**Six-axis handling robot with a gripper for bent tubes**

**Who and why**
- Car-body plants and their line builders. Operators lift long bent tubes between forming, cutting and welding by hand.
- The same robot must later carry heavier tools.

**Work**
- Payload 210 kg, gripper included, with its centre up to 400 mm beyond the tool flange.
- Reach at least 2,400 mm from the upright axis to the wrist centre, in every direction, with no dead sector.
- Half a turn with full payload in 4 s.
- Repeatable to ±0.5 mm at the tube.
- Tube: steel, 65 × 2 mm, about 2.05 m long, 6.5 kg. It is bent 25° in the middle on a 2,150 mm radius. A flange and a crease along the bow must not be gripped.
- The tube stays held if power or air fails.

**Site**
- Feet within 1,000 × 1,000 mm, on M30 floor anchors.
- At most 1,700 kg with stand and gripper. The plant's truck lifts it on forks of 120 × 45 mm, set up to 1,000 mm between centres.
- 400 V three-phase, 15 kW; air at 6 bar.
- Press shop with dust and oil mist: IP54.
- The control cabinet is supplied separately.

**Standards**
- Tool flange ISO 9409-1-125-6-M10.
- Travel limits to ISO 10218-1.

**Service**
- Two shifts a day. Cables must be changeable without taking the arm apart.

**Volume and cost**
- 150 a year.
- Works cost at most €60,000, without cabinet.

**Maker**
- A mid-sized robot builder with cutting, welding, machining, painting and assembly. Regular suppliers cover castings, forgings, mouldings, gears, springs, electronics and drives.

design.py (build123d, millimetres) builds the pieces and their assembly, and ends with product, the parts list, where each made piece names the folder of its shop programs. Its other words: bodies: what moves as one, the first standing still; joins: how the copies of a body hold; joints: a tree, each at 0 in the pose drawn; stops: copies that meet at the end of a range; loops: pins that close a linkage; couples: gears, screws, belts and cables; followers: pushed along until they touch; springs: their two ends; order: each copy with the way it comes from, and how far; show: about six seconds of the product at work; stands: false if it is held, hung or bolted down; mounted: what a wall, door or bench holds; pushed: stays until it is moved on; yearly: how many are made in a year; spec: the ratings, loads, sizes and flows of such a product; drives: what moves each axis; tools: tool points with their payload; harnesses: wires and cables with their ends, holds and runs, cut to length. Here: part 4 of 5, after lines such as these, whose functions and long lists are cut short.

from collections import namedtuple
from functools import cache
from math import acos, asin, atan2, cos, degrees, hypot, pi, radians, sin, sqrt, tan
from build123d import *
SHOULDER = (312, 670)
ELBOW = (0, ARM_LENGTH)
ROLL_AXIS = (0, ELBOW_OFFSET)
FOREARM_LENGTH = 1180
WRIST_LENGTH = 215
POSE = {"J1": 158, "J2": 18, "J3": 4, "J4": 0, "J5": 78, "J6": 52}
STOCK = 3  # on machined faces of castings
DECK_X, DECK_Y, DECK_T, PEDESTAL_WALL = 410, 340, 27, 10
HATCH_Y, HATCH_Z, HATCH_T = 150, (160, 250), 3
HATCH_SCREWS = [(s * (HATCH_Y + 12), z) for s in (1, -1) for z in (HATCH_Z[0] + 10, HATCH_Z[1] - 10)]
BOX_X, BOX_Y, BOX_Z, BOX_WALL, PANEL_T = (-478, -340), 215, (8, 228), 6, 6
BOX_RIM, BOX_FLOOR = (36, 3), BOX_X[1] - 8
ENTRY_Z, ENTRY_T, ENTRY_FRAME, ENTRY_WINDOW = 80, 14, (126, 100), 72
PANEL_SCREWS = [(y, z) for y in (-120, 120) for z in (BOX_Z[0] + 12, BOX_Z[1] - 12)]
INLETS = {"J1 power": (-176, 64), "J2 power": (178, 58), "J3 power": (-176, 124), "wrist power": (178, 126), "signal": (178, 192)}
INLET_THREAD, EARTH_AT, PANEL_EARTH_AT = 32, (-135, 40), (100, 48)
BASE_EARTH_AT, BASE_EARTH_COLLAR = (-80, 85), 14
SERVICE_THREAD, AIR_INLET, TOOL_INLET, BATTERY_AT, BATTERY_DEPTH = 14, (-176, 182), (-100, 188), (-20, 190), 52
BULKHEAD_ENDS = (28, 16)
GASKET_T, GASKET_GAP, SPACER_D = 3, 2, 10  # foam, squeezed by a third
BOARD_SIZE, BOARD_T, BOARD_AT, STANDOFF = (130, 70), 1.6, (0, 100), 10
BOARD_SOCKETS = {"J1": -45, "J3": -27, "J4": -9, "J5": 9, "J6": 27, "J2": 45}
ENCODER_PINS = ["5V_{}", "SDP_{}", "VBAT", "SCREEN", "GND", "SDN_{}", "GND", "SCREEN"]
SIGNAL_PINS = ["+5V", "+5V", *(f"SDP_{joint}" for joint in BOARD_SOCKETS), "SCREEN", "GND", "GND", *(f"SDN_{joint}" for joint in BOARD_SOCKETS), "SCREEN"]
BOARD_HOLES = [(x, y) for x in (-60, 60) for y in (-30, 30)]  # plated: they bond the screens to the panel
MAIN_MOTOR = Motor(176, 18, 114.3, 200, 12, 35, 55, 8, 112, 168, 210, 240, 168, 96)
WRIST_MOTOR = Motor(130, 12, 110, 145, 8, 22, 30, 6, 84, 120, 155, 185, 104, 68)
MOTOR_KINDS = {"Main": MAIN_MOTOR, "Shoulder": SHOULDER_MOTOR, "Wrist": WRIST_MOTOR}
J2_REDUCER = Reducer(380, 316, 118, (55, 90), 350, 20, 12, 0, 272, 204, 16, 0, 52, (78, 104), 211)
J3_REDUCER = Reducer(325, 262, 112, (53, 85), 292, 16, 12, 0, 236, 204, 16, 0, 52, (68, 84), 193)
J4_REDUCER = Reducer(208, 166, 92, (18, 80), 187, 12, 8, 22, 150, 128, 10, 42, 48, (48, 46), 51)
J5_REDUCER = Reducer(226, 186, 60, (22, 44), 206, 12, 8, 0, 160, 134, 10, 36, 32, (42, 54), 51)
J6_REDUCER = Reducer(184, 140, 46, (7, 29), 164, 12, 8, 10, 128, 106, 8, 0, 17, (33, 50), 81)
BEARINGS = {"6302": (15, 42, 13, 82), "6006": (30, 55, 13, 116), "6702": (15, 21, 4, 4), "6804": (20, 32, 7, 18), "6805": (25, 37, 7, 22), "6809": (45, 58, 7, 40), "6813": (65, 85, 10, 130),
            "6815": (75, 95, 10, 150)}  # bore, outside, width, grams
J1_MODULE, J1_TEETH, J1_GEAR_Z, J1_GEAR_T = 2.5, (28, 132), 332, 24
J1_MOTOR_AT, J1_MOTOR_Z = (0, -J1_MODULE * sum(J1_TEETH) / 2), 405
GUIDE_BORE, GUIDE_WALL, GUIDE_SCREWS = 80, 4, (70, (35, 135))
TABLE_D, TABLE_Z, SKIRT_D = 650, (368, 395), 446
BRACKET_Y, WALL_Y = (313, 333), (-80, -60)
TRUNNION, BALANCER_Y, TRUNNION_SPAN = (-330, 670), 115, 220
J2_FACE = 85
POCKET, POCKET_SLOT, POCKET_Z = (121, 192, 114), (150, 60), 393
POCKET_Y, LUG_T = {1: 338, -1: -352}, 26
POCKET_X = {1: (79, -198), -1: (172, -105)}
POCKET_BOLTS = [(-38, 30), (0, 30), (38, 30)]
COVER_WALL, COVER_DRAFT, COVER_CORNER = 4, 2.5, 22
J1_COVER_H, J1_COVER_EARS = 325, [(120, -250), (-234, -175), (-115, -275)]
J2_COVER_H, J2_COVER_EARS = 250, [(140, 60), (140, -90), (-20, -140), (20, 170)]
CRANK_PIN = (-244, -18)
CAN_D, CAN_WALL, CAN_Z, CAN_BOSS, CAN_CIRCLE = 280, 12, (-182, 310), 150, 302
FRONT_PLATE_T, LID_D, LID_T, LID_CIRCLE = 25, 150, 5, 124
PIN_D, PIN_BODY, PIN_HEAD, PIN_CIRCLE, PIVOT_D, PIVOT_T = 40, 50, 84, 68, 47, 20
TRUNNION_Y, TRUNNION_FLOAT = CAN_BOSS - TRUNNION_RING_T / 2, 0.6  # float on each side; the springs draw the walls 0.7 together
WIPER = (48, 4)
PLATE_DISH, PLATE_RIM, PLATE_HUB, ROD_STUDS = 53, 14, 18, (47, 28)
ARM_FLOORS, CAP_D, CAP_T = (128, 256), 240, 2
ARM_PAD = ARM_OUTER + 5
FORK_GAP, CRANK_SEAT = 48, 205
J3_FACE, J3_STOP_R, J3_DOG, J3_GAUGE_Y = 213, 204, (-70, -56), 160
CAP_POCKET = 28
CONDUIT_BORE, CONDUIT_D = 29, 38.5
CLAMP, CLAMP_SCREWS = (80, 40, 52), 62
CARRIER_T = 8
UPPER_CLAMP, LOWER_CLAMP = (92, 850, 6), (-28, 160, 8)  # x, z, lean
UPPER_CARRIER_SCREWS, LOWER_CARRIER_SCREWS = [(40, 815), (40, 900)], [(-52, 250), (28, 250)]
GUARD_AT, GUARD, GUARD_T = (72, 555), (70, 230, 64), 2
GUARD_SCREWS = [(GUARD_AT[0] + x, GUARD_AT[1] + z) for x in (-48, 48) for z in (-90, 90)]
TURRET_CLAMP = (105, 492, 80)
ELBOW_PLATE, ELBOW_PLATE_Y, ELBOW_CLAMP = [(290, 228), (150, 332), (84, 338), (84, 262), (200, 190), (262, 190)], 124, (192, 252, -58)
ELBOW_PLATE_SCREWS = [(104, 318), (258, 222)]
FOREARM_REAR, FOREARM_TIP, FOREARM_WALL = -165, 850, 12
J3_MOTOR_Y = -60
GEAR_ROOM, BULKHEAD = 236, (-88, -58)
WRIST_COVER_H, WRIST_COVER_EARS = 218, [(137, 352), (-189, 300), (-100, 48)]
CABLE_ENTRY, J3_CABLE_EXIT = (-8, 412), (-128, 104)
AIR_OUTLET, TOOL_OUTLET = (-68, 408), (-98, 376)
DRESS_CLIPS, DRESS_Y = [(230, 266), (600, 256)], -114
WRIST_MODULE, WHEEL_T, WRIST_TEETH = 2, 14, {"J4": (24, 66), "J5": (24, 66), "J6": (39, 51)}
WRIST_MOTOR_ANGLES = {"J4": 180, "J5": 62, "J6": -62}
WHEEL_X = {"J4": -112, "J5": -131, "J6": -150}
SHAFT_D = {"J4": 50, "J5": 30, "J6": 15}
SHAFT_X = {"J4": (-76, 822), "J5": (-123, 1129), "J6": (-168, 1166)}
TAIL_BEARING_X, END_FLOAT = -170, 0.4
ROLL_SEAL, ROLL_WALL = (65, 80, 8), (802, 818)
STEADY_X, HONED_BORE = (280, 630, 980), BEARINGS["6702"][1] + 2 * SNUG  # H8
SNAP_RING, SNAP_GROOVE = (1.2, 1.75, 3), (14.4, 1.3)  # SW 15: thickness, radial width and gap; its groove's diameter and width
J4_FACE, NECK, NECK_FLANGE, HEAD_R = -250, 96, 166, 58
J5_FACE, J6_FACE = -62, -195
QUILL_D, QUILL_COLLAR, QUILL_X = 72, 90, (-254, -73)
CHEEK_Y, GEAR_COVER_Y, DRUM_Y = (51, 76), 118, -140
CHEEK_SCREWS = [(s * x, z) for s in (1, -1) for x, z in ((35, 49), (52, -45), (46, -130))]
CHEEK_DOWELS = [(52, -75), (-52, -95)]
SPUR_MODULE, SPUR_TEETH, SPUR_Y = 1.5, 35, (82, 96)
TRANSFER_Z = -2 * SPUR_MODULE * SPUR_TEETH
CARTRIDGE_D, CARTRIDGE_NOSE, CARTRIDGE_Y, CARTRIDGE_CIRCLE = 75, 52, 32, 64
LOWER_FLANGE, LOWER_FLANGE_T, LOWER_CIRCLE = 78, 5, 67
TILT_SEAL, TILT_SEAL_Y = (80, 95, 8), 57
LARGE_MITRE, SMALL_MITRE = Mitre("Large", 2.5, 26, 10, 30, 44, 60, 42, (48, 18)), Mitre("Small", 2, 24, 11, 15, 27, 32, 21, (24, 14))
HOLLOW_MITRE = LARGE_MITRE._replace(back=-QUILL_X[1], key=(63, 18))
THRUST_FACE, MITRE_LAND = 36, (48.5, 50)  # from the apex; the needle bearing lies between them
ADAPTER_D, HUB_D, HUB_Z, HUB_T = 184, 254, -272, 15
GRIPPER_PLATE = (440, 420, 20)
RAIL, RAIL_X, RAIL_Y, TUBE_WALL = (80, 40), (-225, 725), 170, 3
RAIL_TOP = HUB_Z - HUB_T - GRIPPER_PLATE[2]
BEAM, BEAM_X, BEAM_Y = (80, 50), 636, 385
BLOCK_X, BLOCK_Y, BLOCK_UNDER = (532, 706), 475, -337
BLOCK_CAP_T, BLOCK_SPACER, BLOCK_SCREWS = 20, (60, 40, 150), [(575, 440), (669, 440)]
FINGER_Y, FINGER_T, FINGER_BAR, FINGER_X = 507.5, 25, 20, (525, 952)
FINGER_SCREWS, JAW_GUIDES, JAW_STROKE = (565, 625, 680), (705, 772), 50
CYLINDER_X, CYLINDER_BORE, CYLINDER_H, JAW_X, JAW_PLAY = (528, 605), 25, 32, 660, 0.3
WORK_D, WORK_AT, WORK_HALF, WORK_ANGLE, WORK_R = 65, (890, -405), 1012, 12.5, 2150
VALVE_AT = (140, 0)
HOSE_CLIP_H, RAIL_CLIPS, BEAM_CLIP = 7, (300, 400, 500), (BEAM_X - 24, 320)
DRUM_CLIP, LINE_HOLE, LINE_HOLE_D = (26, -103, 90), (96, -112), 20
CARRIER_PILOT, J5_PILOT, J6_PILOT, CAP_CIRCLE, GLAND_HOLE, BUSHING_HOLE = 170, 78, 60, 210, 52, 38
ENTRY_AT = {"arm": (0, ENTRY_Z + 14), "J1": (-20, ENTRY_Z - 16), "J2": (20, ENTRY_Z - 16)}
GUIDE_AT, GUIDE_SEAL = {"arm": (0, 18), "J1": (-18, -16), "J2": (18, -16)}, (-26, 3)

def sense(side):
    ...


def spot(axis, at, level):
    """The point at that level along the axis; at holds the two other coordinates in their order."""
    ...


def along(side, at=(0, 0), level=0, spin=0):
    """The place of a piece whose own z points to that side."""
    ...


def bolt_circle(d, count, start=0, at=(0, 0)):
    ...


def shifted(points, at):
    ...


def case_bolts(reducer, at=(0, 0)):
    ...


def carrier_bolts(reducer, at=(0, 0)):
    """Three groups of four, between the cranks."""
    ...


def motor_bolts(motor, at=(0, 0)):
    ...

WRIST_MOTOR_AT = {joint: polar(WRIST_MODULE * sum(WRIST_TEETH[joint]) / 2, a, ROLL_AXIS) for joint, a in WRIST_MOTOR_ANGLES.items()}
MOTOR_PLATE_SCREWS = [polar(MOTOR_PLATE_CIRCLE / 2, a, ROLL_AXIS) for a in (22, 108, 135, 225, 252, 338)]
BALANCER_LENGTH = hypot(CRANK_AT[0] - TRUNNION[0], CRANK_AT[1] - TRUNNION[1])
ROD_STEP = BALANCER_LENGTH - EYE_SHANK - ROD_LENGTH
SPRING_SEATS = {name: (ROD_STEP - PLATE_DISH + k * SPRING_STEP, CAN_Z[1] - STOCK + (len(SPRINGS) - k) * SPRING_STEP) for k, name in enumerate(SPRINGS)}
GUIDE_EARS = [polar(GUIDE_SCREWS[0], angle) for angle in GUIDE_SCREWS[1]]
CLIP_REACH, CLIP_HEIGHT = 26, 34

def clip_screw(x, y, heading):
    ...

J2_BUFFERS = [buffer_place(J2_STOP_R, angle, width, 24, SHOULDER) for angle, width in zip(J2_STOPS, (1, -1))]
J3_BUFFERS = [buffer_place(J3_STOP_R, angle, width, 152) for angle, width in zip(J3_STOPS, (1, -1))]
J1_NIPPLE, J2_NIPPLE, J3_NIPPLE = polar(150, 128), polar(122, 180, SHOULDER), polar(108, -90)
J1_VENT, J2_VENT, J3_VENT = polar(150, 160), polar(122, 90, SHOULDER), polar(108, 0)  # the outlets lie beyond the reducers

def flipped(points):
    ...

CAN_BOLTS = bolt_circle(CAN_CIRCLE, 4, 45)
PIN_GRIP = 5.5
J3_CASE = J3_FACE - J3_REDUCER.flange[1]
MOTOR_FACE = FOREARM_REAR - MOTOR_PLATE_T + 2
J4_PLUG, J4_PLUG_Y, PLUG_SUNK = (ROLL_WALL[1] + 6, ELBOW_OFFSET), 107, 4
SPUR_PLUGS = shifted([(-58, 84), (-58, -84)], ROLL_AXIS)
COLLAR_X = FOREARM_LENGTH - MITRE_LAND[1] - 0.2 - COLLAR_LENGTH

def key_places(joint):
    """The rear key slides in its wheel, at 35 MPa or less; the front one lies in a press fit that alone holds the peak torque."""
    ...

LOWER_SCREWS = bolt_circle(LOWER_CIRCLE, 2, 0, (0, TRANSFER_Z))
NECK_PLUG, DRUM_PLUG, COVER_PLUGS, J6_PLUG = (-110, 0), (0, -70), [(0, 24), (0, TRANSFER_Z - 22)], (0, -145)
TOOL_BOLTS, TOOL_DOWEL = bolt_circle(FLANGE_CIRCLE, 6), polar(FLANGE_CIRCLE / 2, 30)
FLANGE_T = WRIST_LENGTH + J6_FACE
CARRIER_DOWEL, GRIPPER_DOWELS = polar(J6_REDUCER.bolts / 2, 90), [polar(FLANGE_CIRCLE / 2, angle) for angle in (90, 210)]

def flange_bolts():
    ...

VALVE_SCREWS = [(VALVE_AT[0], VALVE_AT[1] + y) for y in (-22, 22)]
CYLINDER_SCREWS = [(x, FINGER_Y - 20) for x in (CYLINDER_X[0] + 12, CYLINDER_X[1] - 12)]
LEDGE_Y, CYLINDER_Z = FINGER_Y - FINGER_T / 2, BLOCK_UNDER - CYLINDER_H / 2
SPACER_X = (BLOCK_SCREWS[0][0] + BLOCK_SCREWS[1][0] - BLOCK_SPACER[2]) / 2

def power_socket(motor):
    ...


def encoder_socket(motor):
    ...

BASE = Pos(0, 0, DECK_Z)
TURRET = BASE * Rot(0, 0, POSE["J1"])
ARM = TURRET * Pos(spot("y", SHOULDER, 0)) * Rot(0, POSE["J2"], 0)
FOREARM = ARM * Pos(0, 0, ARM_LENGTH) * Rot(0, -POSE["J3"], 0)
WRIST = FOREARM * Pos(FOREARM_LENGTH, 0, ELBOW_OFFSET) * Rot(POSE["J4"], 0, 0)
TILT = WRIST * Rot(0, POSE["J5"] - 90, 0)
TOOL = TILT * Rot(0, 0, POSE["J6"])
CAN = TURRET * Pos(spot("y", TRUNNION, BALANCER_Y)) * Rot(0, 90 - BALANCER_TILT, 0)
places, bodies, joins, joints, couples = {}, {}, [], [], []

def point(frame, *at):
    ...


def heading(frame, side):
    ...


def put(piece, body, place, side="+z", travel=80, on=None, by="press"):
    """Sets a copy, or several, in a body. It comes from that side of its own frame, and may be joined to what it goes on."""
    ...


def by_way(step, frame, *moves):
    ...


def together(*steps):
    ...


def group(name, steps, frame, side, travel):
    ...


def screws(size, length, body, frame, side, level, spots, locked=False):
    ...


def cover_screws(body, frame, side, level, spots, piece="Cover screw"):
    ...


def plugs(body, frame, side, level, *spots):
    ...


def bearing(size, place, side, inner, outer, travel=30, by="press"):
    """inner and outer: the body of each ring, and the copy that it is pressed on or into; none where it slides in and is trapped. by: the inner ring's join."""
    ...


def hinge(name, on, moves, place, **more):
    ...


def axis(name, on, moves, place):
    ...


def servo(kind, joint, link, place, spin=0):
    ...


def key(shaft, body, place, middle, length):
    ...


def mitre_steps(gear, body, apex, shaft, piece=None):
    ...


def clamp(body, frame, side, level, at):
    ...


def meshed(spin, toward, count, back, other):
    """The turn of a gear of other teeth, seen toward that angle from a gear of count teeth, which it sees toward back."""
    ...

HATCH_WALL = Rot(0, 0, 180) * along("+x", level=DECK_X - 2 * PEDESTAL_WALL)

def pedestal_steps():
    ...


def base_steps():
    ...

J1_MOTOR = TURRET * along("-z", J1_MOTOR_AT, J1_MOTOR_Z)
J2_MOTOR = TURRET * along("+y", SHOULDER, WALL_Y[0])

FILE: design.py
J3_MOTOR = FOREARM * along("+y", level=J3_MOTOR_Y, spin=90)
MOTORS = {joint: (kind, k + 1) for kind, names in (("Main", ("J1", "J3")), ("Shoulder", ("J2",)), ("Wrist", ("J4", "J5", "J6"))) for k, joint in enumerate(names)}
WRIST_MOTOR_TURN = {"J4": -90, "J5": -90, "J6": 0}
WRIST_MOTORS = {joint: FOREARM * along("+x", at, MOTOR_FACE, WRIST_MOTOR_TURN[joint]) for joint, at in WRIST_MOTOR_AT.items()}


def turret_steps():
    top = TABLE_Z[1]
    steps = []
    for s, side in ((1, "-y"), (-1, "+y")):
        for x in POCKET_X[s]:
            steps += [put("Fork pocket", "turret", TURRET * Pos(x, POCKET_Y[s], POCKET_Z) * Rot(0, 0, 90 - 90 * s), "+y"),
                      screws(12, 40, "turret", TURRET, side, POCKET_Y[s] - s * LUG_T, shifted(POCKET_BOLTS, (x, POCKET_Z)))]
    spin = -meshed(0, -90, J1_TEETH[1], 90, J1_TEETH[0])
    pinion = J1_MOTOR * Rot(0, 0, spin)
    return steps + [
        by_way(put("Cable guide", "turret", TURRET * Pos(0, 0, top)), TURRET, (0, 0, 280), (-80, 60, 40), (0, 0, 420)),
        cover_screws("turret", TURRET, "+z", top + GUIDE_WALL, GUIDE_EARS, "Washer screw"),
        by_way(put("Guide seal", "turret", TURRET * Pos(0, 0, top + GUIDE_WALL), on="Cable guide-1"), TURRET, (0, 0, 60), (-80, 60, 40), (0, 0, 420)),
        *(put("Stop buffer", "turret", TURRET * place, travel=16) for place in J2_BUFFERS),
        put("Grease nipple", "turret", TURRET * along("+z", J1_NIPPLE, top), travel=8),
        put("Grease nipple", "turret", TURRET * along("-y", J2_NIPPLE, WALL_Y[0]), travel=8),
        plugs("turret", TURRET, "+z", top, J1_VENT),
        plugs("turret", TURRET, "-y", WALL_Y[0], J2_VENT),
        *group("J1 motor", [servo("Main", "J1", "turret", J1_MOTOR, spin), put("J1 pinion", "J1 rotor", pinion), put("Main end washer", "J1 rotor", pinion * Pos(0, 0, MAIN_MOTOR.reach + 1)),
                            screws(8, 25, "J1 rotor", pinion, "+z", MAIN_MOTOR.reach + 6, [(0, 0)], locked=True)], J1_MOTOR, "-z", 100),
        screws(12, 35, "turret", J1_MOTOR, "-z", -MAIN_MOTOR.plate, motor_bolts(MAIN_MOTOR)),
    ]


def direct_drive(joint, link, motor):
    kind = MOTORS[joint][0]
    size = MOTOR_KINDS[kind]
    steps = [servo(kind, joint, link, motor), put(f"{joint} reducer input", f"{joint} rotor", motor), screws(8, 25, f"{joint} rotor", motor, "+z", size.reach + 9, [(0, 0)], locked=True)]
    return [*group(f"{joint} motor", steps, motor, "-z", 280), screws(12, 40, link, motor, "-z", -size.plate, motor_bolts(size), locked=True)]


def bolt_ring(reducer, at, floor):
    return [screws(16, 50, "lower arm", ARM, "+y", floor - 17, carrier_bolts(reducer, at)), plugs("lower arm", ARM, "+y", floor - CAP_POCKET - PLUG_SUNK, at),
            put("Bolt cap", "lower arm", ARM * along("+y", at, floor), travel=240), cover_screws("lower arm", ARM, "+y", floor + CAP_T, bolt_circle(CAP_CIRCLE, 3, 0, at))]


def shoulder_steps():
    axis("J2", "turret", "lower arm", ARM * along("+y"))
    return [
        together(put("J2 reducer case", "turret", TURRET * along("+y", SHOULDER, J2_FACE), travel=120), put("J2 reducer carrier", "lower arm", ARM * along("+y", level=J2_FACE))),
        screws(12, 55, "turret", TURRET, "+y", J2_FACE - J2_REDUCER.flange[0], case_bolts(J2_REDUCER, SHOULDER)),
        put("Lower arm", "lower arm", ARM, "+y", 40),
        *bolt_ring(J2_REDUCER, (0, 0), ARM_FLOORS[0]),
        *direct_drive("J2", "turret", J2_MOTOR),
    ]

def balancer_steps():
    face = CAN_Z[1] - STOCK + FRONT_PLATE_T
    rod, eye = CAN * Pos(0, 0, ROD_STEP), CAN * Plane((0, 0, BALANCER_LENGTH), (0, 0, 1), (0, 1, 0)).location
    hinge("balancer swing", "turret", "balancer can", CAN * along("+y"), range=[-16, 32])
    joints.append({"name": "balancer stroke", "type": "slide", "on": "balancer can", "moves": "balancer rod", "at": point(CAN, 0, 0, face), "axis": heading(CAN, "+z"), "range": [-12, 204]})
    steps = group("balancer", [  # closed in a press; a jack on the threads of the lid pushes the rod out for the crank pin
        put("Front plate", "balancer can", CAN * Pos(0, 0, CAN_Z[1] - STOCK)),
        put("Guide bush", "balancer can", CAN * Pos(0, 0, face), travel=130, on="Front plate-1"),
        put("Rod wiper", "balancer can", CAN * Pos(0, 0, face + 6 - WIPER[1]), travel=20, on="Guide bush-1"),
        put("Balancer rod", "balancer rod", rod, travel=500),
        *group("rod eye", [put("Rod eye", "balancer rod", eye), *(put("Pivot bearing", "balancer rod", eye * along(side), on="Rod eye-1") for side in ("+z", "-z"))], CAN, "+z", 40),  # with high-strength thread lock
        *(put(name, "balancer can", CAN * Pos(0, 0, rear), "-z", 480) for name, (rear, _) in SPRING_SEATS.items()),
        put("Spring plate", "balancer rod", rod, "-z"),
        put("Rod nut", "balancer rod", rod * along("-z", level=-PLATE_HUB)),
        put("Balancer can", "balancer can", CAN, "-z", 480),
        screws(16, 40, "balancer can", CAN, "+z", face - 6, CAN_BOLTS),
        *(bearing("GE30", CAN * along(side, level=sense(side) * TRUNNION_Y), "+z", ("turret", None), ("balancer can", "Balancer can-1")) for side in ("+y", "-y")),
        put("Balancer lid", "balancer can", CAN * along("-z", level=CAN_Z[0])),
        cover_screws("balancer can", CAN, "-z", CAN_Z[0] - LID_T, bolt_circle(LID_CIRCLE, 3)),
    ], CAN, "-x", 320)
    pins = [("Trunnion pin", "turret", TURRET * along(side, TRUNNION, BALANCER_Y + sense(side) * TRUNNION_SPAN)) for side in ("+y", "-y")]
    for piece, body, place in [*pins, ("Crank pin", "lower arm", ARM * along("+y", CRANK_PIN, CRANK_SEAT))]:
        steps += [put(piece, body, place, travel=160), screws(6, 16, body, place, "+z", PIN_GRIP, bolt_circle(PIN_CIRCLE, 2), locked=True)]
    return steps


def elbow_steps():
    axis("J3", "lower arm", "forearm", FOREARM * along("-y", level=J3_CASE))
    return [
        *group("elbow", [
            put("Forearm", "forearm", FOREARM),
            *(put("Stop buffer", "forearm", FOREARM * place, travel=16) for place in J3_BUFFERS),
            put("Grease nipple", "forearm", FOREARM * along("-y", J3_NIPPLE, J3_MOTOR_Y), travel=8),
            plugs("forearm", FOREARM, "-y", J3_MOTOR_Y, J3_VENT),
            *(plugs("forearm", FOREARM, side, sense(side) * (J4_PLUG_Y - PLUG_SUNK), J4_PLUG) for side in ("+y", "-y")),
            put("Roll seal", "forearm", FOREARM * along("-x", ROLL_AXIS, ROLL_WALL[1] - 1), "-z", 50, "Forearm-1"),
            together(put("J3 reducer case", "forearm", FOREARM * along("+y", level=J3_FACE), travel=120), put("J3 reducer carrier", "lower arm", ARM * along("+y", ELBOW, J3_FACE))),
            screws(12, 55, "forearm", FOREARM, "+y", J3_FACE - J3_REDUCER.flange[0], case_bolts(J3_REDUCER)),
        ], FOREARM, "-y", 90),
        *bolt_ring(J3_REDUCER, ELBOW, ARM_FLOORS[1]),
        *direct_drive("J3", "forearm", J3_MOTOR),
    ]


SHAFTS = {joint: FOREARM * along("+x", ROLL_AXIS, SHAFT_X[joint][0]) for joint in SHAFT_X}


def shaft_key(joint, k=0):
    return key(SHAFT_D[joint], f"{joint} shaft", SHAFTS[joint], *key_places(joint)[k])


def steady_steps(x):
    """A steady bearing slides on by hand from the rear, up to a snap ring, and a second one shuts it in; its outer ring floats.
    Medium-strength anaerobic retaining compound keeps the inner ring from creeping, and lets it be pulled off cold."""
    place, travel = FOREARM * along("+x", ROLL_AXIS, x), x - SHAFT_X["J6"][0] + 10
    snap_ring = lambda level: put("Snap ring", "J6 shaft", place * Pos(0, 0, level), "-z", travel, "J6 shaft-1", "snap")
    return [snap_ring(BEARINGS["6702"][2]), bearing("6702", place, "-z", ("J6 shaft", "J6 shaft-1"), ("J5 shaft", None), travel, "glue"), snap_ring(-SNAP_RING[0])]


def cartridge_steps(piece, link, housing, body, place, shaft):
    """A transfer shaft is pressed together with its bearings and its mitre gear on the bench, and goes in whole."""
    width = BEARINGS["6302"][2]
    return group(piece.lower(), [
        put("Transfer shaft", body, place),
        bearing("6302", housing * Pos(0, 0, CHEEK_Y[1] - width), "-z", (body, shaft), (link, None), 70),
        put("Bearing spacer", body, place * Pos(0, 0, CARTRIDGE_Y + width), "-z"),
        put(piece, link, housing, "-z"),
        bearing("6302", housing * Pos(0, 0, CARTRIDGE_Y), "-z", (body, shaft), (link, None), 40),
        *mitre_steps(SMALL_MITRE, body, place, shaft),
    ], housing, "+z", 80)


def wrist_steps():
    roll, rearward, quill = along("+x", level=J4_FACE), WRIST * along("-x"), WRIST * along("+x", level=QUILL_X[0])
    cross_spin = 180 / SMALL_MITRE.teeth
    idler_spin = meshed(cross_spin, 90, SPUR_TEETH, -90, SPUR_TEETH)
    lower_spin = meshed(idler_spin, 90, SPUR_TEETH, -90, SPUR_TEETH)
    last_spin = meshed(lower_spin, 90, SMALL_MITRE.teeth, -90, SMALL_MITRE.teeth)
    bend_spin = 180 / LARGE_MITRE.teeth
    cross, idler = WRIST * along("+y", spin=cross_spin), TILT * along("+y", (0, TRANSFER_Z / 2), spin=idler_spin - (90 - POSE["J5"]))
    lower = TILT * along("+y", (0, TRANSFER_Z), spin=lower_spin + (90 - POSE["J5"]))
    last_spin -= 90 - POSE["J5"]
    bend, flange = along("+y", level=J5_FACE), along("-z", level=J6_FACE)
    axis("J4", "forearm", "wrist body", WRIST * roll)
    axis("J5", "wrist body", "tilt housing", WRIST * along("+y"))
    axis("J6", "tilt housing", "tool", TILT * Pos(0, 0, J6_FACE))
    for name, on, place in (("J4 shaft", "forearm", SHAFTS["J4"]), ("J5 shaft", "wrist body", quill), ("J6 shaft", "wrist body", quill), ("J5 input", "tilt housing", WRIST * bend),
                            ("cross shaft", "tilt housing", cross), ("idler", "tilt housing", idler), ("lower shaft", "tilt housing", lower), ("J6 input", "tilt housing", TILT * flange)):
        hinge(name, on, name, place)
    inner_shim, inner_key, inner_mitre = mitre_steps(SMALL_MITRE, "J6 shaft", rearward, "J6 shaft-1")
    quill_steps = group("quill", [
        put("Quill", "wrist body", quill),
        bearing("6006", quill, "-z", ("J5 shaft", "J5 shaft-1"), ("wrist body", "Quill-1")),
        bearing("6006", WRIST * along("+x", level=QUILL_X[1] - 13), "+z", ("J5 shaft", "J5 shaft-1"), ("wrist body", "Quill-1")),
        put("J5 shaft", "J5 shaft", SHAFTS["J5"], "-z", 250),
        *mitre_steps(HOLLOW_MITRE, "J5 shaft", rearward, "J5 shaft-1", "Hollow mitre gear"),
        put("Needle bearing", "J5 shaft", WRIST * along("+x", level=-MITRE_LAND[0]), travel=30, on="Hollow mitre gear-1"),
        *group("inner shaft", [
            put("J6 shaft", "J6 shaft", SHAFTS["J6"]),
            *(step for x in reversed(STEADY_X) for step in steady_steps(x)),
            put("Shaft collar", "J6 shaft", FOREARM * along("+x", ROLL_AXIS, COLLAR_X), on="J6 shaft-1", by="glue"),
        ], WRIST, "-x", 1450),
        shaft_key("J5"),
        shaft_key("J6"),
        put("Thrust bearing", "J6 shaft", WRIST * along("+x", level=-THRUST_FACE), travel=30),
        inner_shim,
        by_way(inner_key, rearward, (4, 0, 0), (0, 0, -30)),
        inner_mitre,
    ], WRIST, "-x", 260)
    cartridge = WRIST * along("+y")
    cross_steps = cartridge_steps("Cartridge", "wrist body", cartridge, "cross shaft", cross, "Transfer shaft-1")
    lower_steps = cartridge_steps("Lower cartridge", "tilt housing", TILT * along("+y", (0, TRANSFER_Z)), "lower shaft", lower, "Transfer shaft-2")
    idler_bearings = [bearing("6804", idler * Pos(0, 0, level), "-z", ("tilt housing", None), ("idler", "Idler gear-1")) for level in (sum(SPUR_Y) / 2, SPUR_Y[0])]
    cheek_dowels = put("Dowel 6x20", "tilt housing", [TILT * along("+y", at, CHEEK_Y[1] - 10) for at in CHEEK_DOWELS], travel=20, on="Tilt housing-1")
    # The flange's dowel is pressed in on the bench, with the carrier's back on the anvil.
    flange_dowel = put("Dowel 6x20", "tool", TOOL * flange * along("+z", CARRIER_DOWEL, -10), travel=20, on="J6 reducer carrier-1")
    return [
        *group("roll drive", [
            together(put("J4 reducer case", "forearm", WRIST * Rot(-POSE["J4"], 0, 0) * roll), put("J4 reducer carrier", "wrist body", WRIST * roll), put("J4 reducer input", "J4 shaft", WRIST * roll)),
            *group("outer shaft", [put("J4 shaft", "J4 shaft", SHAFTS["J4"], on="J4 reducer input-1"), shaft_key("J4"), shaft_key("J4", 1)], WRIST, "-x", 40),
            *group("wrist", [put("Wrist body", "wrist body", WRIST), plugs("wrist body", WRIST, "+y", NECK / 2 - PLUG_SUNK, NECK_PLUG), *quill_steps], WRIST, "+x", 1250),
            {**screws(10, 60, "wrist body", WRIST, "-x", J4_FACE - J4_REDUCER.through, carrier_bolts(J4_REDUCER)), "travel": 1200},
        ], WRIST, "+x", 1150),
        *(by_way(screws(8, 60, "forearm", FOREARM, "+x", FOREARM_LENGTH + J4_FACE - J4_REDUCER.flange[0] - J4_REDUCER.sunk, case_bolts(J4_REDUCER, ROLL_AXIS)[::up][:6]), FOREARM, (205, 0, 0), (0, 0, 150 * up))
          for up in (1, -1)),
        *group("tilt", [
            put("Tilt housing", "tilt housing", TILT),
            plugs("tilt housing", TILT, "-y", PLUG_SUNK - J6_REDUCER.d / 2 - 2, J6_PLUG),
            put("Tilt seal", "tilt housing", TILT * along("-y", level=TILT_SEAL_Y + TILT_SEAL[2]), "-z", 30, "Tilt housing-1"),
            *lower_steps,
            screws(5, 16, "tilt housing", TILT, "+y", CHEEK_Y[1] + LOWER_FLANGE_T, LOWER_SCREWS, locked=True),
            *group("flange drive", [
                together(put("J6 reducer carrier", "tool", TOOL * flange), put("J6 reducer case", "tilt housing", TILT * flange), put("J6 reducer input", "J6 input", TILT * flange * Rot(0, 0, last_spin))),
                flange_dowel,
                *mitre_steps(SMALL_MITRE, "J6 input", TILT * along("-z", level=TRANSFER_Z, spin=last_spin), "J6 reducer input-1"),
            ], TILT, "-z", 70),
            screws(8, 25, "tilt housing", TILT, "-z", J6_FACE + J6_REDUCER.flange[0] + J6_REDUCER.sunk, case_bolts(J6_REDUCER)),
        ], WRIST, "+x", 240),
        *cross_steps,
        screws(4, 25, "wrist body", cartridge, "+z", CHEEK_Y[1] - 12, bolt_circle(CARTRIDGE_CIRCLE, 4, 45), locked=True),
        bearing("6815", cartridge * Pos(0, 0, CHEEK_Y[1] - 10), "+z", ("wrist body", "Cartridge-1"), ("tilt housing", "Tilt housing-1"), 40),
        *group("bend drive", [
            together(put("J5 reducer case", "tilt housing", TILT * bend), put("J5 reducer carrier", "wrist body", WRIST * bend), put("J5 reducer input", "J5 input", WRIST * bend * Rot(0, 0, -bend_spin))),
            *mitre_steps(LARGE_MITRE, "J5 input", WRIST * along("-y", spin=bend_spin), "J5 reducer input-1"),
        ], TILT, "-y", 80),
        screws(10, 50, "wrist body", WRIST, "-y", J5_FACE - J5_REDUCER.through, carrier_bolts(J5_REDUCER)),
        put("Drum cover", "tilt housing", TILT * along("-y", level=J5_FACE - J5_REDUCER.flange[1])),
        screws(8, 60, "tilt housing", TILT, "-y", DRUM_Y + 12, case_bolts(J5_REDUCER)),
        plugs("tilt housing", TILT, "-y", DRUM_Y, DRUM_PLUG),
        put("Small cable clip", "tilt housing", TILT * along("-y", DRUM_CLIP[:2], DRUM_Y, DRUM_CLIP[2])),
        cover_screws("tilt housing", TILT, "-y", DRUM_Y - 3, [clip_screw(*DRUM_CLIP)]),
        cheek_dowels,
        *group("gear cover", [
            put("Gear cover", "tilt housing", TILT),
            *group("idler", [put("Idler gear", "idler", idler), *idler_bearings], TILT, "-y", 30),
            cover_screws("tilt housing", TILT, "-y", SPUR_Y[0], [(0, TRANSFER_Z / 2)], "Idler screw"),
            plugs("tilt housing", TILT, "+y", GEAR_COVER_Y - PLUG_SUNK, *COVER_PLUGS),
        ], TILT, "+y", 40),
        screws(6, 40, "tilt housing", TILT, "+y", GEAR_COVER_Y - 12, CHEEK_SCREWS),
        put("Tool flange", "tool", TOOL * flange),
        screws(8, 25, "tool", TOOL * flange, "+z", FLANGE_T - 9, flange_bolts(), locked=True),
        plugs("tool", TOOL * flange, "+z", FLANGE_T - 8 - PLUG_SUNK, (0, 0)),
    ]


def wrist_drive_steps():
    on_axis = lambda x: FOREARM * along("+x", ROLL_AXIS, x)
    wheel = lambda joint: put(f"{joint} wheel", f"{joint} shaft", on_axis(WHEEL_X[joint]), "-z", 110)
    hub = lambda joint: (f"{joint} shaft", f"{joint} wheel-1")
    steps = [
        bearing("6813", on_axis(BULKHEAD[0]), "-z", hub("J4"), ("forearm", "Forearm-1"), 100),
        wheel("J4"),
        bearing("6809", on_axis(WHEEL_X["J4"]), "-z", hub("J5"), hub("J4"), 100),
        # The two rear wheels are pressed together on the bench, where a mandrel backs the inner ring through the J5 wheel's bore; the pair goes in by that wheel's rim.
        *group("rear wheels", [
            wheel("J5"),
            bearing("6805", on_axis(WHEEL_X["J5"]), "-z", hub("J6"), hub("J5")),
            wheel("J6"),
            bearing("6805", on_axis(TAIL_BEARING_X), "-z", hub("J6"), ("forearm", None)),
        ], FOREARM, "-x", 110),
    ]
    bushings = [put(piece, "forearm", FOREARM * along("+x", at, FOREARM_REAR), "+z", 25, "Motor plate-1", "snap") for piece, at in (("Conduit gland", CABLE_ENTRY), ("Cable bushing", J3_CABLE_EXIT))]
    bushings += [put(piece, "forearm", FOREARM * along("+x", at, FOREARM_REAR), travel=32) for piece, at in (("Air union", AIR_OUTLET), ("Tool socket", TOOL_OUTLET))]
    steps += [*group("motor plate", [put("Motor plate", "forearm", FOREARM * along("+x", level=MOTOR_FACE)), plugs("forearm", FOREARM, "-x", MOTOR_FACE, *SPUR_PLUGS), *bushings], FOREARM, "-x", 80),
              screws(8, 25, "forearm", FOREARM, "-x", MOTOR_FACE + 8.5, MOTOR_PLATE_SCREWS)]
    for joint, motor in WRIST_MOTORS.items():
        toward, body = WRIST_MOTOR_ANGLES[joint], f"{joint} rotor"
        spin = meshed(0, toward, WRIST_TEETH[joint][1], toward + 180, WRIST_TEETH[joint][0]) - WRIST_MOTOR_TURN[joint]
        pinion = motor * Rot(0, 0, spin)
        steps += [*group(f"{joint} motor", [servo("Wrist", joint, "forearm", motor, spin), put(f"{joint} pinion", body, pinion), put("Wrist end washer", body, pinion * Pos(0, 0, WRIST_MOTOR.reach + 1)),
                                           screws(6, 16, body, pinion, "+z", WRIST_MOTOR.reach + 4, [(0, 0)], locked=True)], motor, "-z", 110),
                  screws(8, 25, "forearm", motor, "-z", -WRIST_MOTOR.plate, motor_bolts(WRIST_MOTOR), locked=True)]
    return steps


def cable_way_steps():
    steps = clamp("turret", TURRET, "-y", BRACKET_Y[0] - 4, TURRET_CLAMP)
    for name, body, frame, level, fixings, at in (("Lower", "lower arm", ARM, ARM_PAD, LOWER_CARRIER_SCREWS, LOWER_CLAMP), ("Upper", "lower arm", ARM, ARM_PAD, UPPER_CARRIER_SCREWS, UPPER_CLAMP),
                                                  ("Elbow", "forearm", FOREARM, ELBOW_PLATE_Y, ELBOW_PLATE_SCREWS, ELBOW_CLAMP)):
        face = level + CARRIER_T
        steps += [put(f"{name} clamp carrier", body, frame * along("-y", level=face), "-z", 20), screws(6, 16, body, frame, "+y", face, fixings), *clamp(body, frame, "+y", face, at)]
    return steps + [put("Small cable clip", "forearm", [FOREARM * along("-y", at, DRESS_Y, 180) for at in DRESS_CLIPS]),
                    cover_screws("forearm", FOREARM, "-y", DRESS_Y - 3, shifted(DRESS_CLIPS, (0, -CLIP_REACH)))]


PANEL = BASE * along("+x", level=BOX_X[0] - GASKET_GAP - PANEL_T)


def closing_steps():
    feet, guard = shifted(BOARD_HOLES, BOARD_AT), ARM * along("+y", GUARD_AT, ARM_PAD)
    steps = [
        *group("panel", [
            put("Connector panel", "base", PANEL),
            put("Panel gasket", "base", PANEL * Pos(0, 0, PANEL_T), on="Connector panel-1", by="glue"),  # self-adhesive
            put("Panel spacer", "base", [PANEL * along("+z", at, PANEL_T) for at in PANEL_SCREWS], travel=10),
            *(put("Power inlet" if "power" in name else "Signal inlet", "base", PANEL * along("-z", at), travel=20) for name, at in INLETS.items()),
            *(put(piece, "base", PANEL * along("-z", at), travel=60) for piece, at in (("Air union", AIR_INLET), ("Tool socket", TOOL_INLET), ("Battery holder", BATTERY_AT))),
            put("Earth stud", "base", PANEL * along("+z", PANEL_EARTH_AT, PANEL_T), travel=12),
            put("Standoff", "base", [PANEL * along("+z", at, PANEL_T) for at in feet], travel=10),  # with thread sealant
            put("Encoder board", "base", PANEL * along("+z", BOARD_AT, PANEL_T + STANDOFF)),
            screws(3, 6, "base", PANEL, "+z", PANEL_T + STANDOFF + BOARD_T, feet),
        ], BASE, "-x", 60),
        screws(6, 16, "base", PANEL, "-z", 0, PANEL_SCREWS),
        put("Hatch cover", "base", HATCH_WALL * Pos(0, 0, PEDESTAL_WALL)),
        screws(6, 16, "base", HATCH_WALL, "+z", PEDESTAL_WALL + HATCH_T, HATCH_SCREWS),
        *group("guard", [put("Cable guard", "lower arm", guard),
                         *(put("Guard edging", "lower arm", guard * Rot(0, 0, turn) * Pos(0, -GUARD[1] / 2, 0), "-y", 16, "Cable guard-1", "clamp") for turn in (0, 180))], guard, "+z", 80),
        cover_screws("lower arm", ARM, "+y", ARM_PAD + GUARD_T, GUARD_SCREWS),
    ]
    for name, body, place, ears in (("J1", "turret", TURRET * Pos(0, 0, J1_MOTOR_Z), J1_COVER_EARS), ("J2", "turret", TURRET * along("-y", SHOULDER, WALL_Y[0]), J2_COVER_EARS),
                                    ("Wrist", "forearm", FOREARM * along("-x", level=MOTOR_FACE), flipped(WRIST_COVER_EARS))):
        steps += [put(f"{name} motor cover", body, place, travel=300), cover_screws(body, place, "+z", COVER_WALL, ears, "Washer screw")]
    return steps


def hose_clips(hand):
    """Three on the inner face of a rail, and one under the cross beam."""
    on_rail = [along("-y" if hand > 0 else "+y", (x, RAIL_TOP - RAIL[1] / 2), hand * (RAIL_Y - RAIL[0] / 2)) for x in RAIL_CLIPS]
    return [TOOL * place for place in (*on_rail, along("-z", (BEAM_CLIP[0], hand * BEAM_CLIP[1]), RAIL_TOP, -90 * hand))]


def gripper_steps():
    under, beam_top, rail_z = RAIL_TOP, RAIL_TOP + BEAM[1], RAIL_TOP - RAIL[1] / 2
    rails = ["Gripper rail-1", "Gripper rail-2"]
    frame = [put("Gripper plate", "tool", TOOL * Pos(0, 0, under)),
             put("Gripper hub", "tool", TOOL * along("-z", level=HUB_Z), "-z", on="Gripper plate-1", by="weld"),
             put("Gripper rail", "tool", [TOOL * along("+x", (y, rail_z), RAIL_X[0] + TUBE_WALL) for y in (RAIL_Y, -RAIL_Y)], "-y", on="Gripper plate-1", by="weld")]  # MAG fillet welds
    frame += [put("Rail cap", "tool", TOOL * along(side, (y, rail_z), x - sense(side) * TUBE_WALL), on=rail, by="weld") for y, rail in zip((RAIL_Y, -RAIL_Y), rails) for side, x in zip(("-x", "+x"), RAIL_X)]
    frame += [put("Gripper tie", "tool", TOOL * along("+y", (RAIL_X[1] - TUBE_WALL - RAIL[1] / 2, rail_z), RAIL[0] / 2 - RAIL_Y), "+y", on=rails, by="weld"),
              put("Cross beam", "tool", TOOL * along("+y", (BEAM_X, beam_top - BEAM[1] / 2), -BEAM_Y), "-y", on=rails, by="weld"),
              put("Block cap", "tool", TOOL * Pos(0, 0, beam_top - BLOCK_CAP_T), "+y", on="Cross beam-1", by="weld"),
              put("Block cap", "tool", TOOL * along("-z", level=beam_top), "+y", on="Cross beam-1", by="weld")]
    for hand, name, side in ((1, "Left", "+y"), (-1, "Right", "-y")):
        jaw, flat = f"{name.lower()} jaw", TOOL * along("-y", level=hand * FINGER_Y + FINGER_T / 2)
        cylinder = TOOL * along("+x", (hand * FINGER_Y, CYLINDER_Z), CYLINDER_X[0], 90 + 90 * hand)
        joints.append({"name": jaw, "type": "slide", "on": "tool", "moves": jaw, "at": point(cylinder, 0, 0, 0), "axis": heading(TOOL, "-x"), "range": [0, JAW_STROKE]})
        frame += [
            put("Block spacer", "tool", TOOL * along("+x", (hand * BLOCK_SCREWS[0][1], BLOCK_UNDER + FINGER_BAR + BLOCK_SPACER[1] / 2), SPACER_X), "-y"),
            put("Block foot", "tool", TOOL * (Pos(0, 0, BLOCK_UNDER) if hand > 0 else along("-z", level=BLOCK_UNDER + FINGER_BAR)), "+y"),
            screws(8, 80, "tool", TOOL, "-z", BLOCK_UNDER, [(x, hand * y) for x, y in BLOCK_SCREWS]),
            put("Finger arm", "tool", flat, "-z" if hand > 0 else "+z"),
            screws(8, 40, "tool", TOOL, side, hand * (FINGER_Y + FINGER_T / 2), [(x, BLOCK_UNDER + FINGER_BAR / 2) for x in FINGER_SCREWS]),
            *group(jaw, [together(put("Jaw cylinder", "tool", cylinder), put("Jaw cylinder rod", jaw, cylinder)), put("Jaw", jaw, flat, "+x", 15)], TOOL, "-z", 120),
            screws(5, 40, "tool", TOOL, "-z", BLOCK_UNDER - CYLINDER_H, [(x, hand * y) for x, y in CYLINDER_SCREWS], locked=True),
            put("Guide screw", "tool", [TOOL * along("-z", (x, hand * FINGER_Y), BLOCK_UNDER - FINGER_BAR) for x in JAW_GUIDES], travel=36),
            put("Hose clip", "tool", hose_clips(hand)[:-1], on=rails[hand < 0], by="glue"),
            put("Hose clip", "tool", hose_clips(hand)[-1], on="Cross beam-1", by="glue"),
        ]
    frame += [put("Gripper valve", "tool", TOOL * along("-z", VALVE_AT, under)), screws(4, 35, "tool", TOOL, "-z", under - 27, VALVE_SCREWS)]
    opened = [JAW_STROKE * v for v in heading(TOOL, "-x")]
    tube = {**by_way(put("Work tube", "tool", TOOL * Pos(0, 0, WORK_AT[1])), TOOL, (-JAW_STROKE / 2, 0, 0), (0, 0, -100)), "aside": {f"{piece}-{k}": opened for piece in ("Jaw", "Jaw cylinder rod") for k in (1, 2)}}
    flange = TOOL * along("-z", level=-WRIST_LENGTH)
    frame += [put("Tool line gland", "tool", TOOL * Pos(*LINE_HOLE, under + GRIPPER_PLATE[2]), "+z", 30, "Gripper plate-1", "snap"), put("Tool adapter", "tool", flange, "-z"),
              put("Dowel 10x50", "tool", [TOOL * along("+z", at, under + 2) for at in flipped(GRIPPER_DOWELS)], "-z", 60, ["Gripper plate-1", "Tool adapter-1"])]
    return [
        put("Dowel 10x20", "tool", flange * along("+z", TOOL_DOWEL, -10), travel=20, on="Tool flange-1"),
        *group("gripper", frame, TOOL, "-z", 60),
        screws(10, 110, "tool", TOOL, "-z", under, TOOL_BOLTS),
        tube,
    ]


order = [*pedestal_steps(), *base_steps(), *turret_steps(), *shoulder_steps(), *balancer_steps(), *elbow_steps(), *wrist_steps(), *wrist_drive_steps(), *cable_way_steps(), *closing_steps(), *gripper_steps()]


# ---------------------------------------------------------------- wiring
# The controller stands in its own cabinet, with the mains switch, the six servo amplifiers with their overload trips, the brake outputs and the stop circuit that cuts both.
# Motors: 400 V, three phases and earth from each amplifier; at their full torque J1 and J3 take 20 A and J2 22 A, with an inlet each, and J4 to J6 8 A each, sharing one.
# Each has a screened torsion cable with a PUR jacket, which ends only inside the connector box.
# Brakes: 24 V, 1.2 A for the main axes and 0.7 A for the wrist, in the same plugs as their motors; they close when the supply goes.
# Encoders: 5 V, 0.13 A each, and a serial pair each, from the signal inlet over the encoder board; a 3.6 V cell keeps the turn counts, and is changed from outside with the power on.
# Earth: the base, the box and the panel each have a stud, with a wire to a pin of its own.
# Screens: each lies on its plug's shell and a pin at the motor. A motor cable's goes to a pin of its inlet; an encoder cable's over the board to the panel and to the signal inlet.
# Gripper: the valve's lead (24 V, 0.1 A) and its hose (6 bar) run in the arm's harness from the panel to the motor plate, and on from there as a tool line that plugs in.
# Each harness comes off at the panel and at the motors. The conduit is slit, clamps and entry frame open, and the arm's plug housings go on after threading.
# With the coil off the valve shuts the jaws, and its check valve keeps them shut if the air fails.

ENCODER_COLOURS = ["red", "white", "pink", "bare", "black", "brown", "grey"]
MOTOR_CABLES = {"Main": (4, 10, 20), "Shoulder": (4, 10, 22), "Wrist": (1.5, 7.5, 8)}  # mm2, diameter, amps
MOTOR_PINS = 7
PANEL_INSIDE, JACKET_END = 14, 20
BRAID = "light blue braid"


def cable_end(on, by, frame, at, out, exit=None, **more):
    return {"on": on, "by": by, "at": point(frame, *at), "out": heading(frame, out), **({"exit": heading(frame, exit)} if exit else {}), **more}


def hold(by, frame, at, toward):
    return {**({"by": by} if by else {}), "at": point(frame, *at), "along": heading(frame, toward)}


def led(frame, *spots):
    return [point(frame, *at) for at in spots]


def sleeved(*run, cover="braid"):
    return {"via": list(run), "cover": cover}

def inlet_end(name, pins):
    on = f"Power inlet-{list(INLETS).index(name) + 1}" if name != "signal" else "Signal inlet-1"
    rings = bolt_circle(18, pins) if pins <= 8 else bolt_circle(24, 14) + bolt_circle(12, pins - 14)
    return cable_end(on, "solder" if name == "signal" else "ferrule", PANEL, (*INLETS[name], PANEL_INSIDE), "+z", after="Encoder board-1", pins={str(k): point(PANEL, *at, PANEL_INSIDE) for k, at in enumerate(shifted(rings, INLETS[name]), 1)})


def motor_ends(joint, place, power_exit=None, encoder_exit=None):
    kind, k = MOTORS[joint]
    motor, plug = MOTOR_KINDS[kind], "M17 7" if kind == "Wrist" else "M23 8"
    more = {"keyed": "by the branch's length", **({} if joint in GUIDE_AT else {"fitted_in_place": True})}
    return {f"{joint} motor": cable_end(f"{kind} motor stator-{k}", plug, place, power_socket(motor), "-x", power_exit, **more),
            f"{joint} encoder": cable_end(f"{kind} motor encoder-{k}", "M12 8", place, encoder_socket(motor), "-x", encoder_exit, **more),
            f"{joint} board": {"board": "Encoder board-1", "ref": joint, "after": "Encoder board-1", "keyed": "by a numbered sleeve"}}


def motor_cores(joint):
    area, _, amps = MOTOR_CABLES[MOTORS[joint][0]]
    brake_amps = 0.7 if joint in WRIST_MOTORS else 1.2
    cores = [("U", area, "brown", amps), ("V", area, "black", amps), ("W", area, "grey", amps), ("PE", area, "green-yellow", 0), ("BRAKE+", 0.5, "red", brake_amps), ("BRAKE-", 0.5, "blue", brake_amps),
             ("SCREEN", 0.75, "green", 0)]
    return [(k, f"{joint}_{net}", *more) for k, (net, *more) in enumerate(cores, 1)]


def jacket_pin(joint):
    """How many cores of its harness are counted before this motor's."""
    return MOTOR_PINS * (MOTORS[joint][1] if joint in WRIST_MOTORS else 0)


def jacket_end(name):
    return {"by": "strip", "at": point(BASE, BOX_FLOOR - ENTRY_T / 2 - JACKET_END, *ENTRY_AT[name]), "along": heading(BASE, "-x")}


def motor_tails(joint, inlet, first=0):
    return [[net, f"{inlet}.{first + k}", f"jacket.{jacket_pin(joint) + k}", f"{area} mm2 flex PTFE 600 V {colour}", amps] for k, net, area, colour, amps in motor_cores(joint)]


def motor_cable(joint):
    size, d, _ = MOTOR_CABLES[MOTORS[joint][0]]
    cores = [[net, str(jacket_pin(joint) + k), str(k), f"{colour} {area} mm2", amps] for k, net, area, colour, amps in motor_cores(joint)]
    return {"kind": f"4G{size}+2x0.5 screened torsion robot cable PTFE 600 V", "d": d, "from": "jacket", "to": f"{joint} motor", "cores": cores}


def encoder_cable(joint):
    cores = [[net.format(joint), str(k), str(k), colour, 0.13 if k in (1, 5) else 0.01] for k, (net, colour) in enumerate(zip(ENCODER_PINS, ENCODER_COLOURS), 1)]
    return {"kind": "6x0.25 screened twisted-pair robot cable", "d": 5, "from": f"{joint} board", "to": f"{joint} encoder", "cores": cores}


def clamp_hold(k, frame, level, at):
    return hold(f"Conduit clamp-{k}", frame, spot("y", at[:2], level), (sin(radians(at[2])), 0, cos(radians(at[2]))))


def base_holds(name):
    return {"entry": hold("Cable entry frame-1", BASE, (BOX_FLOOR - ENTRY_T / 2, *ENTRY_AT[name]), "+x"),
            "table": hold("Guide seal-1", TURRET, (*GUIDE_AT[name], TABLE_Z[1] + GUIDE_WALL + sum(GUIDE_SEAL) / 2), "+z")}


def through_base(name, length):
    """Out of the tunnel the cables hang free in a bow above the tray, and rise along axis 1; they are laid untwisted with the axis at 0."""
    y, rise = 2.5 * ENTRY_AT[name][0], point(Rot(0, 0, POSE["J1"]), *GUIDE_AT[name], 0)[:2]
    return ["entry", length, *led(BASE, (-250, y / 2, 20), (-215, y, -60), (-120, y, -130), (-15, y / 2, -50), (*rise, 250)), "table"]


def power_loop(inlet, length):
    """The slack that lets the panel be drawn off and laid down lies in a bow inside the box."""
    y, z = INLETS[inlet]
    return sleeved(inlet, length, *led(BASE, (-395, 0.9 * y, z + 45), (-420, 0.5 * y, z + 60)), "jacket")


def board_loop(joint):
    y = BOARD_SOCKETS[joint]
    return [f"{joint} board", 310, *led(BASE, (-385, y, 125), (-412, 1.3 * y, 160), (-440, 1.5 * y, 120)), "jacket"]


def turret_harness(joint, place, exits, lengths, fork, lead_in, encoder_way):
    inlet = f"{joint} power"
    return {"name": joint, "after": "@panel", "ends": {inlet: inlet_end(inlet, MOTOR_PINS + 1), "jacket": jacket_end(joint), **motor_ends(joint, place, *exits)},
            "holds": {**base_holds(joint), "fork": hold(None, TURRET, *fork)},
            "runs": [power_loop(inlet, 320), ["jacket", JACKET_END, "entry"], board_loop(joint), through_base(joint, lengths[0]), sleeved("table", lengths[1], *led(TURRET, *lead_in), "fork", cover=BRAID),
                     ["fork", lengths[2], f"{joint} motor"], ["fork", lengths[3], *led(TURRET, *encoder_way), f"{joint} encoder"]],
            "wires": motor_tails(joint, inlet), "cables": [motor_cable(joint), encoder_cable(joint)]}


def tool_cables(air, coil):
    """The gripper's hose and its valve's lead, each between two ends."""
    return [{"kind": "PU hose 6x4 grey", "d": 6, "from": air[0], "to": air[1]},
            {"kind": "2x0.34 robot cable", "d": 4, "from": coil[0], "to": coil[1], "cores": [["VALVE+", "1", "1", "brown", 0.1], ["VALVE-", "3", "3", "blue", 0.1]]}]


CONDUIT = f"light blue conduit {CONDUIT_BORE}"
ARM_CONDUIT_Y = ARM_PAD + CARRIER_T + CLAMP[2] / 2
arm_harness = {
    "name": "Arm", "after": "@panel",
    "ends": {"J3 power": inlet_end("J3 power", MOTOR_PINS + 1), "wrist power": inlet_end("wrist power", 3 * MOTOR_PINS), "jacket": jacket_end("arm"),
             **motor_ends("J3", J3_MOTOR, (0, 1, 0.4), "+y"), **motor_ends("J4", WRIST_MOTORS["J4"]),
             **motor_ends("J5", WRIST_MOTORS["J5"], "-y", "-y"), **motor_ends("J6", WRIST_MOTORS["J6"], "-z", "+y"),
             "air in": cable_end("Air union-2", "fitting", PANEL, (*AIR_INLET, BULKHEAD_ENDS[0]), "+z", after="Encoder board-1"),
             "tool in": cable_end("Tool socket-2", "M8 3", PANEL, (*TOOL_INLET, BULKHEAD_ENDS[0]), "+z", after="Encoder board-1"),
             "air out": cable_end("Air union-1", "fitting", FOREARM, (FOREARM_REAR - BULKHEAD_ENDS[0], *AIR_OUTLET), "-x"),
             "tool out": cable_end("Tool socket-1", "M8 3", FOREARM, (FOREARM_REAR - BULKHEAD_ENDS[0], *TOOL_OUTLET), "-x", fitted_in_place=True)},
    "holds": {**base_holds("arm"), "turret": clamp_hold(1, TURRET, BRACKET_Y[0] - 4 - CLAMP[2] / 2, TURRET_CLAMP), "lower": clamp_hold(2, ARM, ARM_CONDUIT_Y, LOWER_CLAMP),
              "upper": clamp_hold(3, ARM, ARM_CONDUIT_Y, UPPER_CLAMP), "elbow": clamp_hold(4, FOREARM, ELBOW_PLATE_Y + CARRIER_T + CLAMP[2] / 2, ELBOW_CLAMP),
              "gland": hold("Conduit gland-1", FOREARM, (FOREARM_REAR + 6, *CABLE_ENTRY), "-x"), "top fork": hold(None, FOREARM, (-232, -24, 410), (-1, -0.4, -0.05)),
              "low fork": hold(None, FOREARM, (-378, -24, 240), "-z"), "J3 fork": hold(None, FOREARM, (-105, -185, 125), (1, -1.2, 0.3))},
    "runs": [
        power_loop("J3 power", 330), power_loop("wrist power", 330), ["jacket", JACKET_END, "entry"], *(board_loop(joint) for joint in ("J3", "J4", "J5", "J6")),
        ["air in", 340, *led(BASE, (-385, -150, 185), (-420, -70, 165), (-430, -20, 120)), "jacket"], ["tool in", 280, *led(BASE, (-380, -80, 175), (-420, -55, 150), (-430, -15, 120)), "jacket"],
        through_base("arm", 980),
        {"via": ["table", 370, *led(TURRET, (5, 95, 462), (22, 225, 465)), "turret"], "cover": BRAID},
        {"via": ["turret", 560, *led(TURRET, (230, 300, 530), (300, 370, 660)), "lower"], "cover": CONDUIT},
        {"via": ["lower", 711, *led(ARM, (GUARD_AT[0], 376, 450), (GUARD_AT[0], 376, 660)), "upper"], "cover": CONDUIT},
        {"via": ["upper", 860, *led(ARM, (150, 410, 1080), (290, 330, 1230)), "elbow"], "cover": CONDUIT},
        {"via": ["elbow", 455, *led(FOREARM, (10, 90, 372)), "gland"], "cover": CONDUIT},
        ["gland", 76, "top fork"], ["top fork", 111, "J4 motor"], ["top fork", 205, "J4 encoder"], ["top fork", 79, "J5 motor"], ["top fork", 168, "J5 encoder"],
        ["top fork", 260, *led(FOREARM, (-300, -30, 425), (-320, -62, 412)), "air out"], ["top fork", 210, *led(FOREARM, (-300, -60, 400), (-295, -95, 378)), "tool out"],
        sleeved("top fork", 285, *led(FOREARM, (-350, -40, 385), (-378, -26, 320)), "low fork", cover="ties"), ["low fork", 150, "J6 motor"], ["low fork", 95, "J6 encoder"],
        {"via": ["low fork", 455, *led(FOREARM, (-372, -70, 125), (-300, -120, 104), (MOTOR_FACE, *J3_CABLE_EXIT)), "J3 fork"], "cover": BRAID},
        ["J3 fork", 97, "J3 motor"], ["J3 fork", 160, "J3 encoder"],
    ],
    "wires": motor_tails("J3", "J3 power") + [wire for k, joint in enumerate(WRIST_MOTORS) for wire in motor_tails(joint, "wrist power", MOTOR_PINS * k)],
    "cables": [cable(joint) for joint in ("J3", "J4", "J5", "J6") for cable in (motor_cable, encoder_cable)] + tool_cables(("air in", "air out"), ("tool in", "tool out")),
}
signal_harness = {
    "name": "Signal", "after": "Encoder board-1", "ends": {"inlet": inlet_end("signal", len(SIGNAL_PINS)), "board": {"board": "Encoder board-1", "ref": "J7"}},
    "runs": [{"via": ["inlet", 215, "board"], "cover": "twisted"}],
    "wires": [[net, f"inlet.{k}", f"board.{k}", "AWG24 " + {"+5V": "red", "GND": "black", "SCREEN": "green"}.get(net, "white" if k < 9 else "brown"), 0.4 if net in ("+5V", "GND") else 0.01] for k, net in enumerate(SIGNAL_PINS, 1)],
}
battery_harness = {
    "name": "Battery", "after": "Encoder board-1", "runs": [["holder", 95, "board"]],
    "ends": {"holder": cable_end("Battery holder-1", "lead", PANEL, (*BATTERY_AT, BATTERY_DEPTH), "+z"), "board": {"board": "Encoder board-1", "ref": "BT1"}},
    "wires": [["CELL", "holder.1", "board.1", "AWG24 red", 0.01], ["GND", "holder.2", "board.2", "AWG24 black", 0.01]],
}


def jaw_hoses(k, hand, name):
    ports = {"shut": (8, CYLINDER_X[0] + 6), "open": (22, CYLINDER_X[1] - 6)}
    ends = {f"valve {port}": cable_end("Gripper valve-1", "fitting", TOOL, (VALVE_AT[0] + 16, hand * y, RAIL_TOP - 14), "+x") for port, (y, _) in ports.items()}
    ends |= {port: cable_end(f"Jaw cylinder-{k}", "fitting", TOOL, (x, hand * (FINGER_Y - 28), CYLINDER_Z), (0, -hand, 0)) for port, (_, x) in ports.items()}
    holds = {f"clip {n}": hold(f"Hose clip-{4 * k - 4 + n}", place, (0, 0, HOSE_CLIP_H), "+x") for n, place in enumerate(hose_clips(hand), 1)}
    under_rail = led(TOOL, (565, hand * 128, RAIL_TOP - 46), (608, hand * 205, RAIL_TOP - 48))
    runs = [["valve shut", 205, "clip 1"], ["valve open", 190, "clip 1"], ["clip 1", 101, "clip 2", 101, "clip 3", 298, *under_rail, "clip 4"], ["clip 4", 205, "shut"], ["clip 4", 185, "open"]]
    return {"name": f"{name} jaw", "ends": ends, "holds": holds, "runs": runs, "cables": [{"kind": "PU hose 4x2.5 grey", "d": 4, "from": f"valve {port}", "to": port} for port in ports]}


tool_line = {  # along the far flank of the forearm; one loop serves roll and bend, and one winds round the flange
    "name": "Tool line",
    "ends": {"air": cable_end("Air union-1", "fitting", FOREARM, (FOREARM_REAR + BULKHEAD_ENDS[1], *AIR_OUTLET), "+x"),
             "socket": cable_end("Tool socket-1", "M8 3", FOREARM, (FOREARM_REAR + BULKHEAD_ENDS[1], *TOOL_OUTLET), "+x"),
             "valve": cable_end("Gripper valve-1", "fitting", TOOL, (*VALVE_AT, RAIL_TOP - 27), "-z"),
             "coil": cable_end("Gripper valve-1", "M8 3", TOOL, (VALVE_AT[0] - 52, 0, RAIL_TOP - 18), "-x")},
    "holds": {"rear fork": hold(None, FOREARM, (10, -128, 335), (1, -0.15, -0.45)), "valve fork": hold(None, TOOL, (*LINE_HOLE, RAIL_TOP - 15), "-z"),
              **{f"clip {k}": hold(f"Small cable clip-{k + 1}", FOREARM, spot("y", at, DRESS_Y - CLIP_HEIGHT), "+x") for k, at in enumerate(DRESS_CLIPS, 1)},
              "drum": hold("Small cable clip-1", TILT, spot("y", DRUM_CLIP[:2], DRUM_Y - CLIP_HEIGHT), "-z"),
              "plate": hold("Tool line gland-1", TOOL, (*LINE_HOLE, RAIL_TOP + GRIPPER_PLATE[2] + 6), "-z")},
    "runs": [["air", 195, "rear fork"], ["socket", 145, "rear fork"], sleeved("rear fork", 240, "clip 1", 373, "clip 2", cover=BRAID),
             sleeved("clip 2", 1180, *led(FOREARM, (800, -200, 300), (980, -330, 420), (1170, -240, 380)), "drum", cover=BRAID),
             sleeved("drum", 920, *led(TILT, (10, -200, -220), (-20, -400, -220), (140, -330, -150), (160, -80, -140)), "plate", cover=BRAID),
             sleeved("plate", 41, "valve fork", cover=BRAID), ["valve fork", 175, "valve"], ["valve fork", 160, "coil"]],
    "cables": tool_cables(("air", "valve"), ("socket", "coil")),
}


def earthed(harness, inlet, stud, length, *points):
    """Bonds a stud to the last pin of an inlet."""
    harness["ends"]["earth"] = stud
    harness["runs"].append([inlet, length, *led(BASE, *points), "earth"])
    harness["wires"].append(["PE", f"{inlet}.{MOTOR_PINS + 1}", "earth.1", "4 mm2 flex PTFE green-yellow", 0])
    return harness


box_earth = cable_end("Earth stud-1", "ring M5", BASE, (BOX_FLOOR - 4, *EARTH_AT), (0, -0.7, 1), row=heading(BASE, "-x"), after="Cable entry frame-1")
base_earth = cable_end("Long earth stud-1", "ring M5", BASE, (BOX_X[1] - BASE_EARTH_COLLAR, *BASE_EARTH_AT), (0, -1, 0.5), row=heading(BASE, "-x"), after="Cable entry frame-1")
panel_earth = cable_end("Earth stud-2", "ring M5", PANEL, (*PANEL_EARTH_AT, PANEL_T + 4), "+y", row=heading(PANEL, "+z"), after="Encoder board-1")
harnesses = [
    earthed(turret_harness("J1", J1_MOTOR, ("+z", "+y"), (950, 225, 150, 305), ((-152, -112, 432), "-y"), [(-75, -42, 462)], [(-150, -150, 520), (-125, -130, 600)]),
            "J1 power", box_earth, 280, (-400, -196, 150), (-362, -185, 110)),
    earthed(turret_harness("J2", J2_MOTOR, ("+z", "+y"), (950, 335, 165, 265), ((156, -112, 560), "+z"), [(70, -50, 455)], [(190, -270, 600)]),
            "J2 power", panel_earth, 205, (-430, 160, 105), (-455, 112, 120)),
    earthed(arm_harness, "J3 power", base_earth, 270, (-400, -170, 195), (-362, -140, 150)),
    signal_harness,
    battery_harness,
    tool_line,
    *(jaw_hoses(k, hand, name) for k, hand, name in ((1, 1, "Left"), (2, -1, "Right"))),
]



BLUE, BLACK, GREY = "#6fb4ef paint", "#1b1d1c paint", "#8e8f8b paint"
IRON, ALUMINIUM, PLATE, GEAR_STEEL = "ductile iron", "aluminium A356", "mild steel S235", "case-hardening steel 16MnCr5"
